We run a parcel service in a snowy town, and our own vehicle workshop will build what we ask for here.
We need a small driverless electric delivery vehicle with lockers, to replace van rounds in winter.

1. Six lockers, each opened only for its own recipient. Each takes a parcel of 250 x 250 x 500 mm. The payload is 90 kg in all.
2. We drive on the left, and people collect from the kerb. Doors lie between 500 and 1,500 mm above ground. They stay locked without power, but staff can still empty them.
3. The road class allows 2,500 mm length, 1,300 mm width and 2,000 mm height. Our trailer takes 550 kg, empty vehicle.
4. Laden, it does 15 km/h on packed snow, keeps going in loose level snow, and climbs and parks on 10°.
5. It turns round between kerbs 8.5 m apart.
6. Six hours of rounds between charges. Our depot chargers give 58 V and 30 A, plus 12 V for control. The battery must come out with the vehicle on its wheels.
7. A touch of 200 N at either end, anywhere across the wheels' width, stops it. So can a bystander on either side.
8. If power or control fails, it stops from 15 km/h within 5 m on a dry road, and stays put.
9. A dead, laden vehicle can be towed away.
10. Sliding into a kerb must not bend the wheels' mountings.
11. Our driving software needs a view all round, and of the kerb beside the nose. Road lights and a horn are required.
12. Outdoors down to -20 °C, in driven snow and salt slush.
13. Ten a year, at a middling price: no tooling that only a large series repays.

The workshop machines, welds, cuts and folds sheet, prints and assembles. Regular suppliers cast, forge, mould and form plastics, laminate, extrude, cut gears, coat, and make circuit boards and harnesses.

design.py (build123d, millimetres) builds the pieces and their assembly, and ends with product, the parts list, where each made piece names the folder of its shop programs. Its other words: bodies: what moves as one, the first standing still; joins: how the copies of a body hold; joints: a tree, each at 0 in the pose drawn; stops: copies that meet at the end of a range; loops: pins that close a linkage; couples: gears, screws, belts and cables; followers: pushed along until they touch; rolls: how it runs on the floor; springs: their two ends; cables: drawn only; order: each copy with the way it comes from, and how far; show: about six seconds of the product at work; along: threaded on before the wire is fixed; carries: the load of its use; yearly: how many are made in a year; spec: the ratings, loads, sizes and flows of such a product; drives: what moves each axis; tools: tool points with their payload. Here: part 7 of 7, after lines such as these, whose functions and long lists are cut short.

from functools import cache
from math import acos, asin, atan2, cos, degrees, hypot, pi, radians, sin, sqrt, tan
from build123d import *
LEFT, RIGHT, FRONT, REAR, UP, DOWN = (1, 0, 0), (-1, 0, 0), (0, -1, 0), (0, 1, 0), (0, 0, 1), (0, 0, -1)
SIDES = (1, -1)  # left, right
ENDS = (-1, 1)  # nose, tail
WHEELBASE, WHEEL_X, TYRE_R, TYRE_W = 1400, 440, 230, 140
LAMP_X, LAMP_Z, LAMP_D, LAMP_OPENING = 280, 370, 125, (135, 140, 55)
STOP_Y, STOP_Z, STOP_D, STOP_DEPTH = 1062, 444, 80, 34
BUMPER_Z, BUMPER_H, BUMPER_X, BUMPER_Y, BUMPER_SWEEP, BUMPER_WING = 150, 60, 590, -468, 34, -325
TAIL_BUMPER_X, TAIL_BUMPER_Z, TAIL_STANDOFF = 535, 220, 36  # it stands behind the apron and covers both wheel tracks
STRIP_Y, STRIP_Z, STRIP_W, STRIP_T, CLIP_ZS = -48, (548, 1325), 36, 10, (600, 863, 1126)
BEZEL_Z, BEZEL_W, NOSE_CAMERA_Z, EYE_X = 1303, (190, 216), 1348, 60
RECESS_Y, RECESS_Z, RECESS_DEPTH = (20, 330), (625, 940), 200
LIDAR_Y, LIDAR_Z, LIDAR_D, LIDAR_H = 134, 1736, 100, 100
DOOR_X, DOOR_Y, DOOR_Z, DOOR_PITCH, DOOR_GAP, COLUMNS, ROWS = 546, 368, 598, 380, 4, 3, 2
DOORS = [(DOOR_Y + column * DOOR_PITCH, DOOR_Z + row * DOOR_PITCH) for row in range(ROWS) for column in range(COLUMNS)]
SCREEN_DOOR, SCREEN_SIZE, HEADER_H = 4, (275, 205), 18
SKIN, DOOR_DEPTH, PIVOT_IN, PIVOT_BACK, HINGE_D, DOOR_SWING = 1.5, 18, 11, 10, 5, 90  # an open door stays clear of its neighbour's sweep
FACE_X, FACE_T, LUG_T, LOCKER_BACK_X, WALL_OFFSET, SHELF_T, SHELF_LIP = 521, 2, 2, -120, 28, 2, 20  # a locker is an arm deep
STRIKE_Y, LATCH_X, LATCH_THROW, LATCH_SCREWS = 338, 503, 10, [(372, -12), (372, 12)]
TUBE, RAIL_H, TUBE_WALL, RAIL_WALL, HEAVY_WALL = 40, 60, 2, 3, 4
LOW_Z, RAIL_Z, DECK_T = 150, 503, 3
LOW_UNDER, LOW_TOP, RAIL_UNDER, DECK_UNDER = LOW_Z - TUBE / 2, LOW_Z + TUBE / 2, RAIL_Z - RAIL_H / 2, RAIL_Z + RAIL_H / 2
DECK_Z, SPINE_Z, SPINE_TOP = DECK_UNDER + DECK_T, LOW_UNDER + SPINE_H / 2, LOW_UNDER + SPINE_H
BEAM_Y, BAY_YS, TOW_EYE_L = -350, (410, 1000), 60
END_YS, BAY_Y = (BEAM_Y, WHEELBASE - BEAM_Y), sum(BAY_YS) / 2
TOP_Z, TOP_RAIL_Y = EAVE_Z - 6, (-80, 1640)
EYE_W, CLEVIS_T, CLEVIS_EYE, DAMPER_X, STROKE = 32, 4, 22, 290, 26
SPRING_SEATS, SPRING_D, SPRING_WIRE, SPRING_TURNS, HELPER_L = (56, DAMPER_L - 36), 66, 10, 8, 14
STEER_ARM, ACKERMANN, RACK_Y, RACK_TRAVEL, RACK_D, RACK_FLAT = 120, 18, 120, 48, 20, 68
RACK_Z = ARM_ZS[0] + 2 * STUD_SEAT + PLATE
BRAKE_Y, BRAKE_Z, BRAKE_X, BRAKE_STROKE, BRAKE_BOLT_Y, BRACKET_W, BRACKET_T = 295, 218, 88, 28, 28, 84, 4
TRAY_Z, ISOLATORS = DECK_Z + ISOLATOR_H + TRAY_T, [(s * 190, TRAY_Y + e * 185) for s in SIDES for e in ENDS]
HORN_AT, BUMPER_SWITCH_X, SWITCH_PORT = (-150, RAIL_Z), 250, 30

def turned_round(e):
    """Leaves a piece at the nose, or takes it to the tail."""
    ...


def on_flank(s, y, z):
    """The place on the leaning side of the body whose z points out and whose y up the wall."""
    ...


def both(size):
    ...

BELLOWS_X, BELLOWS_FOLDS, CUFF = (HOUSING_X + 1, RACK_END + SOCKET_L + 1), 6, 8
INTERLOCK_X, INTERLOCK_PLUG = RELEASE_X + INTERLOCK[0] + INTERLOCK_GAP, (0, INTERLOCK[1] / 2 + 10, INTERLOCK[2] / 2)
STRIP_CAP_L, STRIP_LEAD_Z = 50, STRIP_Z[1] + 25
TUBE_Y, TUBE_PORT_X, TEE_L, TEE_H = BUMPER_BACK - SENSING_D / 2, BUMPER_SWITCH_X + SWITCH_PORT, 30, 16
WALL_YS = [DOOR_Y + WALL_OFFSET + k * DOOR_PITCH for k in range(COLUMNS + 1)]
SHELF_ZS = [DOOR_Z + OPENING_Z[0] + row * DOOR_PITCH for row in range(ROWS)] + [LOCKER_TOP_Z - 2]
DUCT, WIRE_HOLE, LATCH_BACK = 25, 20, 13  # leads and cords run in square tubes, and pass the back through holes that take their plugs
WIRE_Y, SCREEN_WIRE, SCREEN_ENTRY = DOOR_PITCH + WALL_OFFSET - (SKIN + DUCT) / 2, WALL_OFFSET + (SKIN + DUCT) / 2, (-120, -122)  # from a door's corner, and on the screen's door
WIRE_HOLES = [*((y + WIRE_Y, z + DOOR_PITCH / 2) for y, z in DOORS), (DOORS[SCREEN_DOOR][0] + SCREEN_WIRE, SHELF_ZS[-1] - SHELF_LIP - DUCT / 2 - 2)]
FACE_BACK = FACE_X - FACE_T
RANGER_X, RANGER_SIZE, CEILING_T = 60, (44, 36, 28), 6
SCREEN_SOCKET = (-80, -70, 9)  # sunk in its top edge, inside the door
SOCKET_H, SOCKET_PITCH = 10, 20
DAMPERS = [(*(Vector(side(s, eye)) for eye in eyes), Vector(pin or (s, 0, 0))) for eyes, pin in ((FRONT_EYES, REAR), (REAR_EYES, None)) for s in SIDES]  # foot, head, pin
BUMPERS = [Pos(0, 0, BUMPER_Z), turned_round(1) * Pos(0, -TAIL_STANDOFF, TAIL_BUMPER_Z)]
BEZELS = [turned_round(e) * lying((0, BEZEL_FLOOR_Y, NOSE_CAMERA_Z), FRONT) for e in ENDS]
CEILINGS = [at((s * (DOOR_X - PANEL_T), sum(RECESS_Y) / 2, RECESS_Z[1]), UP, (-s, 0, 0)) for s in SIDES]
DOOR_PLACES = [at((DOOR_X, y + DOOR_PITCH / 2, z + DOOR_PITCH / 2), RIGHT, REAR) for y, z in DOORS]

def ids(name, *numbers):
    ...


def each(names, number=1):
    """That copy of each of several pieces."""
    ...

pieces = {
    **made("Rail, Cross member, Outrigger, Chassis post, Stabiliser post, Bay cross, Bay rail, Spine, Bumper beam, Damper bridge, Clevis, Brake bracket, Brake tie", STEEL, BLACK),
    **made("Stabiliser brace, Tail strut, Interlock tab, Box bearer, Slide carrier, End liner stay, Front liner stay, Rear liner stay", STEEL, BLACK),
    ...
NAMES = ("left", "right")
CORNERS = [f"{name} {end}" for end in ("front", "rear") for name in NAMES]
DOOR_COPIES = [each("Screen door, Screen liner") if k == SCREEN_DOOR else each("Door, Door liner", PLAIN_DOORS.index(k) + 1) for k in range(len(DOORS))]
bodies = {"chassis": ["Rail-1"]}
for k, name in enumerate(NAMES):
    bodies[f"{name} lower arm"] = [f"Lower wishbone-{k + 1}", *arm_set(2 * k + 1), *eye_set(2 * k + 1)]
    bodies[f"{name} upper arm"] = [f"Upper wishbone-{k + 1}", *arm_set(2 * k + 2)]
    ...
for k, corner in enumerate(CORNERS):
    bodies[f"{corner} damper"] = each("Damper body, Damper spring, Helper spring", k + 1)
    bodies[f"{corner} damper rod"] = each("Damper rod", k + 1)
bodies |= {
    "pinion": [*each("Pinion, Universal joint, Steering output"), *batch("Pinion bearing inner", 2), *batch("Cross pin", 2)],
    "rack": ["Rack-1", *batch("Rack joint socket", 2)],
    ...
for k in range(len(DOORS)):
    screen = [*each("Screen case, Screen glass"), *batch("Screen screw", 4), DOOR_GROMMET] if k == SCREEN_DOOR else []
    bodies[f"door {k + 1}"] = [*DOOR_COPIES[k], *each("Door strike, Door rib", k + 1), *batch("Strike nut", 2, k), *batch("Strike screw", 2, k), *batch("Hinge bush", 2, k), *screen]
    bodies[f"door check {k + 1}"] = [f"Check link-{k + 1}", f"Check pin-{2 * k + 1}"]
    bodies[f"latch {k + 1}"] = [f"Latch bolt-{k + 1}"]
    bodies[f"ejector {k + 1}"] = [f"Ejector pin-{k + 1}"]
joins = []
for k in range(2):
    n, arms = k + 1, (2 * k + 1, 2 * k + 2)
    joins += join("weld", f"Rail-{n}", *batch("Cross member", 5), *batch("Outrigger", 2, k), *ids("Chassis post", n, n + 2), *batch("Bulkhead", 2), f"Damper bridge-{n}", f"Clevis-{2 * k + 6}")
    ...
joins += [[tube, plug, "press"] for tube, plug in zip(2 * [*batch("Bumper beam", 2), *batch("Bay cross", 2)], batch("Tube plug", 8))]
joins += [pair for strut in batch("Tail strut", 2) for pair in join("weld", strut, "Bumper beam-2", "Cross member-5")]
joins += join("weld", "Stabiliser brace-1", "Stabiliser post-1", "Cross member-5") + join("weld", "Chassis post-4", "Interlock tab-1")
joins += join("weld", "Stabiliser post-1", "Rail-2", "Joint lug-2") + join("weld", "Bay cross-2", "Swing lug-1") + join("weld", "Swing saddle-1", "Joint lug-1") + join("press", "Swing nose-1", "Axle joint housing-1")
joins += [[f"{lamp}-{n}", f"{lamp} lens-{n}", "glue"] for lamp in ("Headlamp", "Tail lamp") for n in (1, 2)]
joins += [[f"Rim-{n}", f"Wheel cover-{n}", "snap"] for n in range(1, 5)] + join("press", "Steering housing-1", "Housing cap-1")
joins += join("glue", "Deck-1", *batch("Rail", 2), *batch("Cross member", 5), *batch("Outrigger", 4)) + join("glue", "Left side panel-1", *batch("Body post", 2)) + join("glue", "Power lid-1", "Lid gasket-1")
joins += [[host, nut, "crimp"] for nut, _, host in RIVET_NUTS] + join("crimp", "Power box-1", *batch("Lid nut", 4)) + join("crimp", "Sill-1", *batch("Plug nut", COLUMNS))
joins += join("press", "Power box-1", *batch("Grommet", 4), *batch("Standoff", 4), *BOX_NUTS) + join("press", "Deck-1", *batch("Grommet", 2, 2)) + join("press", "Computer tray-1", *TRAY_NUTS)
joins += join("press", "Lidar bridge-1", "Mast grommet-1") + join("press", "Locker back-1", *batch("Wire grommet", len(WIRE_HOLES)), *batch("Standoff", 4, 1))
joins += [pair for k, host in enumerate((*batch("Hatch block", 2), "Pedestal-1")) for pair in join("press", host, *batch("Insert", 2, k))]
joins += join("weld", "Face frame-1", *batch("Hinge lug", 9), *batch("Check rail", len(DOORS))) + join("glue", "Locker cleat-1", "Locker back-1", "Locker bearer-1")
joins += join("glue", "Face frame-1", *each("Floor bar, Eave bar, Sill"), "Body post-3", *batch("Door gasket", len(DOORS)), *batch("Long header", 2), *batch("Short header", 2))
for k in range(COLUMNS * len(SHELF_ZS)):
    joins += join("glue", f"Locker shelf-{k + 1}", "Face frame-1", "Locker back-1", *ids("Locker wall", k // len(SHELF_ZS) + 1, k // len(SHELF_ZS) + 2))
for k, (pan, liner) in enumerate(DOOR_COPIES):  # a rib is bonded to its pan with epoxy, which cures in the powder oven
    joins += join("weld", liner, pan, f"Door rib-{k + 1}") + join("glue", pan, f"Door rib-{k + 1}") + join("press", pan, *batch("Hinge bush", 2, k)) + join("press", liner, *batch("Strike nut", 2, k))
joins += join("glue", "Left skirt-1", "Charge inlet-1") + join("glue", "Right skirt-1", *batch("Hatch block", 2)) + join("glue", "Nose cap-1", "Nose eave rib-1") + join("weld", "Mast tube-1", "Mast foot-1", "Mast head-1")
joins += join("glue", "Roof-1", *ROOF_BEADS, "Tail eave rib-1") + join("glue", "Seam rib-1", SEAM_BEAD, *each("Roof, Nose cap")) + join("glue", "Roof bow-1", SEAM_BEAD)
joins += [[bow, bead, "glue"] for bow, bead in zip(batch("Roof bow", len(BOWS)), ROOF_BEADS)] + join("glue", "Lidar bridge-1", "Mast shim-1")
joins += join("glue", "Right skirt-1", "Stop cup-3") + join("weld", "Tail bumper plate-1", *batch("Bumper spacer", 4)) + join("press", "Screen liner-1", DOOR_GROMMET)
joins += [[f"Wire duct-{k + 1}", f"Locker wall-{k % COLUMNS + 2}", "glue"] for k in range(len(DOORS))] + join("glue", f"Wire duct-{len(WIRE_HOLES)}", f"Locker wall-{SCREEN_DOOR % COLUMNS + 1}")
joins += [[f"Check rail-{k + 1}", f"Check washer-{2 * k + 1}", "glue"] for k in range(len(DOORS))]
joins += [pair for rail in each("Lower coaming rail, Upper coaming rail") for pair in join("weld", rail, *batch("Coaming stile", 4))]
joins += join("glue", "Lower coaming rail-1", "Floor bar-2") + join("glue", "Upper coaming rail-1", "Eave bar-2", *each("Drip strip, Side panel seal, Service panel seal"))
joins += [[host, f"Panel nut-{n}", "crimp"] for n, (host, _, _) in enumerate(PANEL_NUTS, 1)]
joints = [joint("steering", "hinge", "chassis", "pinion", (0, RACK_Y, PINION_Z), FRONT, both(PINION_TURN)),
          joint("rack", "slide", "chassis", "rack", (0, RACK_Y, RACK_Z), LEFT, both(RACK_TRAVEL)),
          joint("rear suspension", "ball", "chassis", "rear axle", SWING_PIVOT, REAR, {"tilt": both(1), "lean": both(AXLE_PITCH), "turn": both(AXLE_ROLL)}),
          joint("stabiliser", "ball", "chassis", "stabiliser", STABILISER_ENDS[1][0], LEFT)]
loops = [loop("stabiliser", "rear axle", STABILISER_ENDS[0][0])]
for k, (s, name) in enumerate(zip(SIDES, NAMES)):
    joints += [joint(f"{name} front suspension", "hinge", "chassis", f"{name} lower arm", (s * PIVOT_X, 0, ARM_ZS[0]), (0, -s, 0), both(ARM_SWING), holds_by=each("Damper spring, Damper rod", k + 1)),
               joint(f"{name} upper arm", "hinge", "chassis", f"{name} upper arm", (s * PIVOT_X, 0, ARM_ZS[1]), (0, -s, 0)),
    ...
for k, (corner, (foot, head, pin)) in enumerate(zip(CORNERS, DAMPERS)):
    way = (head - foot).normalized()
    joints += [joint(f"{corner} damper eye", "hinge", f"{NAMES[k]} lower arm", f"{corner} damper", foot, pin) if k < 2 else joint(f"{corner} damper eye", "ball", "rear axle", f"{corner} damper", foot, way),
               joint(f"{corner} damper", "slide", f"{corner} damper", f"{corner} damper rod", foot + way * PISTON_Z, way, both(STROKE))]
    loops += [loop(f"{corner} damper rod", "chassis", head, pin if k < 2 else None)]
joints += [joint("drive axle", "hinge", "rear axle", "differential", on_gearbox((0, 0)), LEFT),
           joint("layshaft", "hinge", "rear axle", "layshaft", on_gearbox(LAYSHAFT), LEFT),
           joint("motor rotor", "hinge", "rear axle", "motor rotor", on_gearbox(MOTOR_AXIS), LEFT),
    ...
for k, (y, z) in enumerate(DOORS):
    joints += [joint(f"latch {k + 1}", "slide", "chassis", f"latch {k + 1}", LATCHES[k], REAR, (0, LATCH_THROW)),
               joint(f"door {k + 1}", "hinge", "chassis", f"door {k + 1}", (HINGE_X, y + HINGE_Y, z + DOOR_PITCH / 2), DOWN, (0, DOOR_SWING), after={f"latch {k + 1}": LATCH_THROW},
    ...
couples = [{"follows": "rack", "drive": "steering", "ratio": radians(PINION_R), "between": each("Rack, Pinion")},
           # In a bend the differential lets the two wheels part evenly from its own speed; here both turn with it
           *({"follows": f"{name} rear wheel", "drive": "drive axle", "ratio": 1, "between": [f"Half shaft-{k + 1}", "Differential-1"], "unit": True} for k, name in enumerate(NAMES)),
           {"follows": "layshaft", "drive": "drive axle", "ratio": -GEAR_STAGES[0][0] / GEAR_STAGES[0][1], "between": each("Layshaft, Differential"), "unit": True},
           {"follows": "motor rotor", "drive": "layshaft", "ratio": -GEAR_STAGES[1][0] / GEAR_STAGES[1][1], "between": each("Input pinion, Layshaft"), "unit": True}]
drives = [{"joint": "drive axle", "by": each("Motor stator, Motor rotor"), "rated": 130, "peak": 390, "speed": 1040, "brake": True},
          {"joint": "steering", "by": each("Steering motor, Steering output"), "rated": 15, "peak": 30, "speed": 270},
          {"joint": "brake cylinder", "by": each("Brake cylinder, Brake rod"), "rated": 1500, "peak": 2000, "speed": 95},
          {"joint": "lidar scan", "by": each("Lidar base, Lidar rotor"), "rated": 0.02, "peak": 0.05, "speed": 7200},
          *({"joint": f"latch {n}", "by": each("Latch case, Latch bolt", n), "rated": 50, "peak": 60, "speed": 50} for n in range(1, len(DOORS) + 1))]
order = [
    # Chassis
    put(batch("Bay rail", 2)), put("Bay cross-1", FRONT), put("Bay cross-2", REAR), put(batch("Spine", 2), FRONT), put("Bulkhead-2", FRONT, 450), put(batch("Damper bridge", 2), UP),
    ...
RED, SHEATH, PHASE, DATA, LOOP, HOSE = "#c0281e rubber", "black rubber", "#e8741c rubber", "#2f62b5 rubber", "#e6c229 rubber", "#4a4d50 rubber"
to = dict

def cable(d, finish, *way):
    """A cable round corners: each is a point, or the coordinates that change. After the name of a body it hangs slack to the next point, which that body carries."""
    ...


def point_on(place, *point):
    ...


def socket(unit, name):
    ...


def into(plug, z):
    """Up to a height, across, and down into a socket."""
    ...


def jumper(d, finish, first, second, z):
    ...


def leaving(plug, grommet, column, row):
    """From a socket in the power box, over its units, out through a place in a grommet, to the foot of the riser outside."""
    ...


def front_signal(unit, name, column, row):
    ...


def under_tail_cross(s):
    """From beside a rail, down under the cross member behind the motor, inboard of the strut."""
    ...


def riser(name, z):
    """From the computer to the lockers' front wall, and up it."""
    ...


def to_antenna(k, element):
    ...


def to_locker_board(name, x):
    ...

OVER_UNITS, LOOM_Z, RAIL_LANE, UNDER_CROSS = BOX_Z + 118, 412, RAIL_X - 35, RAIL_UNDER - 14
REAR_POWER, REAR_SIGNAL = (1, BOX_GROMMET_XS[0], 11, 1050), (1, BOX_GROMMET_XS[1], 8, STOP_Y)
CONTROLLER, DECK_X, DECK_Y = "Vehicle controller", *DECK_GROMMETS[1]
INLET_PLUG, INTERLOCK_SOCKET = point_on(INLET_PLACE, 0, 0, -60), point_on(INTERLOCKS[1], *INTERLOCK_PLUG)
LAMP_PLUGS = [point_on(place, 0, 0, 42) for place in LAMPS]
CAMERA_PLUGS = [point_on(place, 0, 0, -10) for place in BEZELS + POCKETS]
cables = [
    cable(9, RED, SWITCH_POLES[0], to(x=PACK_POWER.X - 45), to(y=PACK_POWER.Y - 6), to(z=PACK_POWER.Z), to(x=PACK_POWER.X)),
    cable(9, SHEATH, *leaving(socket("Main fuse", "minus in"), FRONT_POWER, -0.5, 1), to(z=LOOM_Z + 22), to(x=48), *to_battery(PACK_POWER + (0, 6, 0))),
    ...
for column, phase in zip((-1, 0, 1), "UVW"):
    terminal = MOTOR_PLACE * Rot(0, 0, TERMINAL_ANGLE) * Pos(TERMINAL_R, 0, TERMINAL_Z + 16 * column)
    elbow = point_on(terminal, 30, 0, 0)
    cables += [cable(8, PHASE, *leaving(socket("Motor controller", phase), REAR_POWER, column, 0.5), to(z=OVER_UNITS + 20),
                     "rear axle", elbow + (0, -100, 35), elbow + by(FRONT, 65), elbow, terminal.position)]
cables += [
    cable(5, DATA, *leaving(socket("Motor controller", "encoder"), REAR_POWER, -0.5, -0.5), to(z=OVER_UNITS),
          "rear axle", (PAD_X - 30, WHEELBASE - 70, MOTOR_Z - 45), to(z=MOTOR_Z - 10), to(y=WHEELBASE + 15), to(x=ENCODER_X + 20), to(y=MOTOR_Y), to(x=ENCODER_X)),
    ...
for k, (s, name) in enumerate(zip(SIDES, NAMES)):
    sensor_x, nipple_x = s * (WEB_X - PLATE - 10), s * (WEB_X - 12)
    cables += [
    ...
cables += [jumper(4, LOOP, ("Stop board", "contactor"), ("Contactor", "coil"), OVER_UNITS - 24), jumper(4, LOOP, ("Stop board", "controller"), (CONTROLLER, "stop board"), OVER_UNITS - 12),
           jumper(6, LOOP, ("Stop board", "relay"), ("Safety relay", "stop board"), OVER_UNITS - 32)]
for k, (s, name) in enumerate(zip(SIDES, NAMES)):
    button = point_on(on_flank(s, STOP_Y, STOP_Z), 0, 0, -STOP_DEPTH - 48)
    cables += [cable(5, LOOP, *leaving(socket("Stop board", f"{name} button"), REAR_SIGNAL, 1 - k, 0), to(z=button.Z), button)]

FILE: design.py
for e, place in zip(ENDS, BUMPERS):
    nipple = point_on(turned_round(e), TUBE_PORT_X, BEAM_Y - 13, LOW_TOP + 8)
    under_hem = [to(y=END_YS[1] + TUBE / 2 + TAIL_STANDOFF - 6), to(z=nipple.Z)] if e > 0 else []
    cables += [cable(4, HOSE, *(point_on(place, TUBE_PORT_X, TUBE_Y, z) for z in (TEE_H, BUMPER_H / 2 + 2)), *under_hem, nipple)]
cables += [
    cable(4, LOOP, *front_signal("Stop board", "front bumper", 1.5, 0), to(x=76), to(y=BEAM_Y + 35), to(z=LOW_TOP + 70), to(x=BUMPER_SWITCH_X + SWITCH_PORT), to(y=BEAM_Y), to(z=LOW_TOP + 22)),
    cable(4, LOOP, *leaving(socket("Stop board", "tail bumper"), REAR_SIGNAL, 0, -1), to(z=UNDER_CROSS), to(x=-RAIL_LANE), to(y=STOP_Y + 80, z=RAIL_Z), *under_tail_cross(-1), to(y=END_YS[1] - 85),
          to(z=LOW_TOP + 70), to(x=-TUBE_PORT_X), to(y=END_YS[1]), to(z=LOW_TOP + 22)),
    cable(4, LOOP, *leaving(socket("Stop board", "release"), REAR_SIGNAL, -1, 0), to(z=LOOM_Z - 20), to(x=INTERLOCK_X), to(y=INTERLOCK_SOCKET.Y), INTERLOCK_SOCKET),
]

# Lamps, horn and indicators
cables += [
    cable(5, SHEATH, *front_signal(CONTROLLER, "headlamps", -1.5, 0), to(x=60), to(y=LAMP_PLUGS[0].Y + 30), to(z=LAMP_Z - 6), to(x=LAMP_X), to(y=LAMP_PLUGS[0].Y)),
    cable(5, SHEATH, *leaving(socket(CONTROLLER, "tail lamps"), REAR_SIGNAL, -1, -1), to(z=UNDER_CROSS - 8), to(x=RAIL_LANE), to(y=STOP_Y + 80, z=RAIL_Z), *under_tail_cross(1),
          to(y=LAMP_PLUGS[3].Y - 30), to(x=LAMP_X - 6), to(z=LAMP_Z - 6), to(y=LAMP_PLUGS[3].Y)),
    *(cable(5, SHEATH, plug + (0, 0, 6), to(y=plug.Y - 20 * e), to(x=-plug.X), to(y=plug.Y)) for e, plug in zip(ENDS, LAMP_PLUGS[::2])),
    cable(4, SHEATH, *front_signal(CONTROLLER, "horn", 0.5, 0), to(x=68), to(y=BEAM_Y + 100), to(x=HORN_AT[0]), to(y=BEAM_Y + TUBE / 2 + 37)),
]
for k, (s, name) in enumerate(zip(SIDES, NAMES)):
    head = point_on(on_flank(s, STRIP_Y, STRIP_Z[1]), 0, 0, STRIP_T / 2 + 1)
    cables += [cable(3, SHEATH, *front_signal(CONTROLLER, f"{name} indicator", 0.5 - k, 1), to(x=DECK_X + 8 * s), to(y=DECK_Y - 12), to(z=DECK_Z + 35), to(x=s * 285), to(y=STRIP_Y), to(x=s * 482),
                     to(z=STRIP_LEAD_Z), to(x=head.X), head)]

# Computer and sensors
cables += [
    cable(5, DATA, *front_signal(CONTROLLER, "computer", -0.5, 0), to(x=DECK_X), to(y=DECK_Y + 8), *into(socket("Computer", "bus"), TRAY_Z + 145)),
    jumper(5, DATA, ("Computer", "switch"), ("Network switch", "computer"), TRAY_Z + 115), jumper(5, DATA, ("Network switch", "router"), ("Router", "switch"), TRAY_Z + 65),
    jumper(4, DATA, ("Computer", "inertial"), ("Inertial unit", "computer"), TRAY_Z + 110),
    cable(7, DATA, *riser("lidar", TOP_Z + 110), to(y=LIDAR_Y), to(x=0), to(z=LIDAR_Z - 8)),
    *(cable(3, SHEATH, *riser(f"{name} antenna", TOP_Z + 130), *to_antenna(k, "satellite")) for k, name in enumerate(("front", "rear"))),
    cable(4, SHEATH, socket("Router", "antenna"), to(z=TRAY_Z + 160), to(x=-90), to(y=WALL_YS[0] - 8), to(z=TOP_Z + 140), *to_antenna(0, "radio")),
    cable(4, SHEATH, *front_signal(CONTROLLER, "antenna", -1.5, 1), to(x=DECK_X - 15), to(y=DECK_Y), to(z=TRAY_Z + 160), to(y=WALL_YS[0] - 8), to(z=TOP_Z + 140), *to_antenna(1, "radio")),
    *(cable(5, DATA, *riser(f"{name} camera", TOP_Z + 50), to(y=plug.Y - 70 * e), to(z=plug.Z), to(x=0), plug) for name, e, plug in zip(("nose", "tail"), ENDS, CAMERA_PLUGS)),
    *(cable(5, DATA, *riser(f"{name} camera", plug.Z), to(x=s * 470), to(y=plug.Y), plug) for name, s, plug in zip(NAMES, SIDES, CAMERA_PLUGS[2:])),
    *(cable(4, DATA, *riser(f"{name} ranger", plug.Z + 30), to(x=plug.X), to(y=plug.Y), plug)
      for name, plug in zip(NAMES, (point_on(place, RANGER_X, 0, CEILING_T + RANGER_SIZE[2] + SOCKET_H) for place in CEILINGS))),
    *(cable(2, SHEATH, *(point_on(place, s * x, 0, z) for x, z in ((3.6, -10), (3.6, -28), (EYE_X, -28), (EYE_X, -10)))) for place in BEZELS for s in SIDES),
]

# Lockers
# From its duct the screen's cable hangs in an armoured loop behind the hinge, which spreads as the door opens, and runs on inside the door.
LOOP_DOWN_X, LOOP_UP_X, LOOP_DROP, LOOP_Z = -36, -3, 200, DOOR_X - LATCH_X  # its legs and its foot from the door's grommet, and its place behind the door's face
SCREEN_LOOP = [(LOOP_DOWN_X, LOOP_DROP - 20, LOOP_Z), (LOOP_DOWN_X, LOOP_DROP, LOOP_Z), (LOOP_UP_X, LOOP_DROP, LOOP_Z), (LOOP_UP_X, 0, LOOP_Z), (LOOP_UP_X, 0, 5)]
SCREEN_RUN = [point_on(DOOR_PLACES[SCREEN_DOOR], *(Vector(start) + step)) for start, step in
              (*((SCREEN_ENTRY, corner) for corner in SCREEN_LOOP), (SCREEN_SOCKET, (0, -42, 0)), (SCREEN_SOCKET, (0, 0, 0)))]
cables += [
    cable(5, SHEATH, socket("Backup battery", "lockers"), to(z=TRAY_Z + 175), to(y=DOOR_Y), *to_locker_board("supply", LOCKER_BACK_X - 45)),
    cable(4, DATA, socket("Router", "lockers"), to(z=TRAY_Z + 168), to(y=DOOR_Y + 30), to(z=RECESS_Z[1]), *to_locker_board("computer", LOCKER_BACK_X - 55)),
    cable(5, DATA, socket("Network switch", "screen"), to(z=TRAY_Z + 190), to(y=DOOR_Y + 10), to(x=LOCKER_BACK_X - 90), to(y=WIRE_HOLES[-1][0], z=WIRE_HOLES[-1][1]), to(x=LATCH_X), to(z=WIRE_HOLES[-1][1] - 18),
          f"door {SCREEN_DOOR + 1}", *SCREEN_RUN),
    *(cable(4, SHEATH, (LATCH_X - LATCH_BACK, y + WIRE_Y, z + DOOR_PITCH / 2), *to_locker_board(f"latch {k + 1}", LOCKER_BACK_X - 35 - 7 * k)) for k, (y, z) in enumerate(DOORS)),
    # With the service panel off, a cord opens a dead latch.
    *(cable(1.2, "stainless steel", (LATCH_X - LATCH_BACK, y + WIRE_Y, z + DOOR_PITCH / 2 + 2.7), to(x=LOCKER_BACK_X - 20), to(z=z + DOOR_PITCH / 2 + 50), to(x=LOCKER_BACK_X - SKIN)) for y, z in DOORS),
]

product = {
    "name": "Autonomous delivery robot for snow",
    "yearly": 10,
    "pieces": pieces,
    "bodies": bodies,
    "joins": joins,
    "joints": joints,
    "loops": loops,
    "couples": couples,
    "drives": drives,
    "followers": [{"joint": f"ejector {n}", "between": [f"Ejector pin-{n}", liner], "toward": 1} for n, (_, liner) in enumerate(DOOR_COPIES, 1)],
    "stops": [*({"joint": "rack", "at": -s * RACK_TRAVEL, "between": each("Rack joint socket, Rack bush", k + 1)} for k, s in enumerate(SIDES)),
              *({"joint": f"{corner} damper", "at": end, "between": each("Damper rod, Damper body", k + 1)} for k, corner in enumerate(CORNERS) for end in both(STROKE)),
              *({"joint": f"door {n}", "at": DOOR_SWING, "between": [f"Check link-{n}", f"Check pin-{2 * n}"]} for n in range(1, len(DOORS) + 1))],
    "springs": [*({"copy": f"Damper spring-{k + 1}", "from": [f"{corner} damper", tuple(foot + (head - foot).normalized() * SPRING_SEATS[0])],
                   "to": [f"{corner} damper rod", tuple(foot + (head - foot).normalized() * SPRING_SEATS[1])]} for k, (corner, (foot, head, _)) in enumerate(zip(CORNERS, DAMPERS))),
                *({"copy": f"Rack bellows-{k + 1}", "from": ["chassis", (s * BELLOWS_X[0], RACK_Y, RACK_Z)], "to": ["rack", (s * BELLOWS_X[1], RACK_Y, RACK_Z)]} for k, s in enumerate(SIDES))],
    "rolls": {"along": FRONT, "wheels": [[f"{corner} wheel", f"Tyre-{k + 1}"] for k, corner in enumerate(CORNERS)], "driven_by": "left rear wheel"},  # both rear wheels drive
    "tools": [{"on": "Locker shelf-4", "at": ((FACE_BACK + LOCKER_BACK_X) / 2, WALL_YS[1] + DOOR_PITCH / 2, SHELF_ZS[0]), "payload_kg": 90}],
    "carries": [{"on": ids("Locker shelf", 1, 2, 4, 5, 7, 8), "newtons": 900}],
    "cables": cables,
    "order": order,
    "show": [{"move": {"drive axle": 150, "steering": 200, "lidar scan": 720}, "seconds": 1.1},
             {"move": {"drive axle": 320, "steering": -200, "lidar scan": 1440}, "seconds": 1.3},
             {"move": {"drive axle": 390, "steering": 0, "left front suspension": 9, "right front suspension": 4, "lidar scan": 1800}, "seconds": 0.6},
             {"move": {"drive axle": 440, "left front suspension": 0, "right front suspension": 0, "rear suspension.lean": -4, "rear suspension.turn": 0, "lidar scan": 2160}, "seconds": 0.5},
             {"move": {"drive axle": 460, "rear suspension.lean": 0, "brake cylinder": BRAKE_STROKE, "lidar scan": 2520}, "seconds": 0.5},
             {"move": {"latch 1": LATCH_THROW, "latch 6": LATCH_THROW}, "seconds": 0.3},
             {"move": {"door 1": DOOR_SWING, "door 6": DOOR_SWING}, "seconds": 1},
             {"move": {"door 1": 0, "door 6": 0}, "seconds": 0.8},
             {"move": {"latch 1": 0, "latch 6": 0, "brake cylinder": 0}, "seconds": 0.3}],
    "spec": {"grams": 400000,
             "size": [1215, WHEELBASE - 2 * BUMPER_Y + TAIL_STANDOFF, LIDAR_Z + LIDAR_H], "volts": 48, "watts": 700, "run_hours": 6},
}
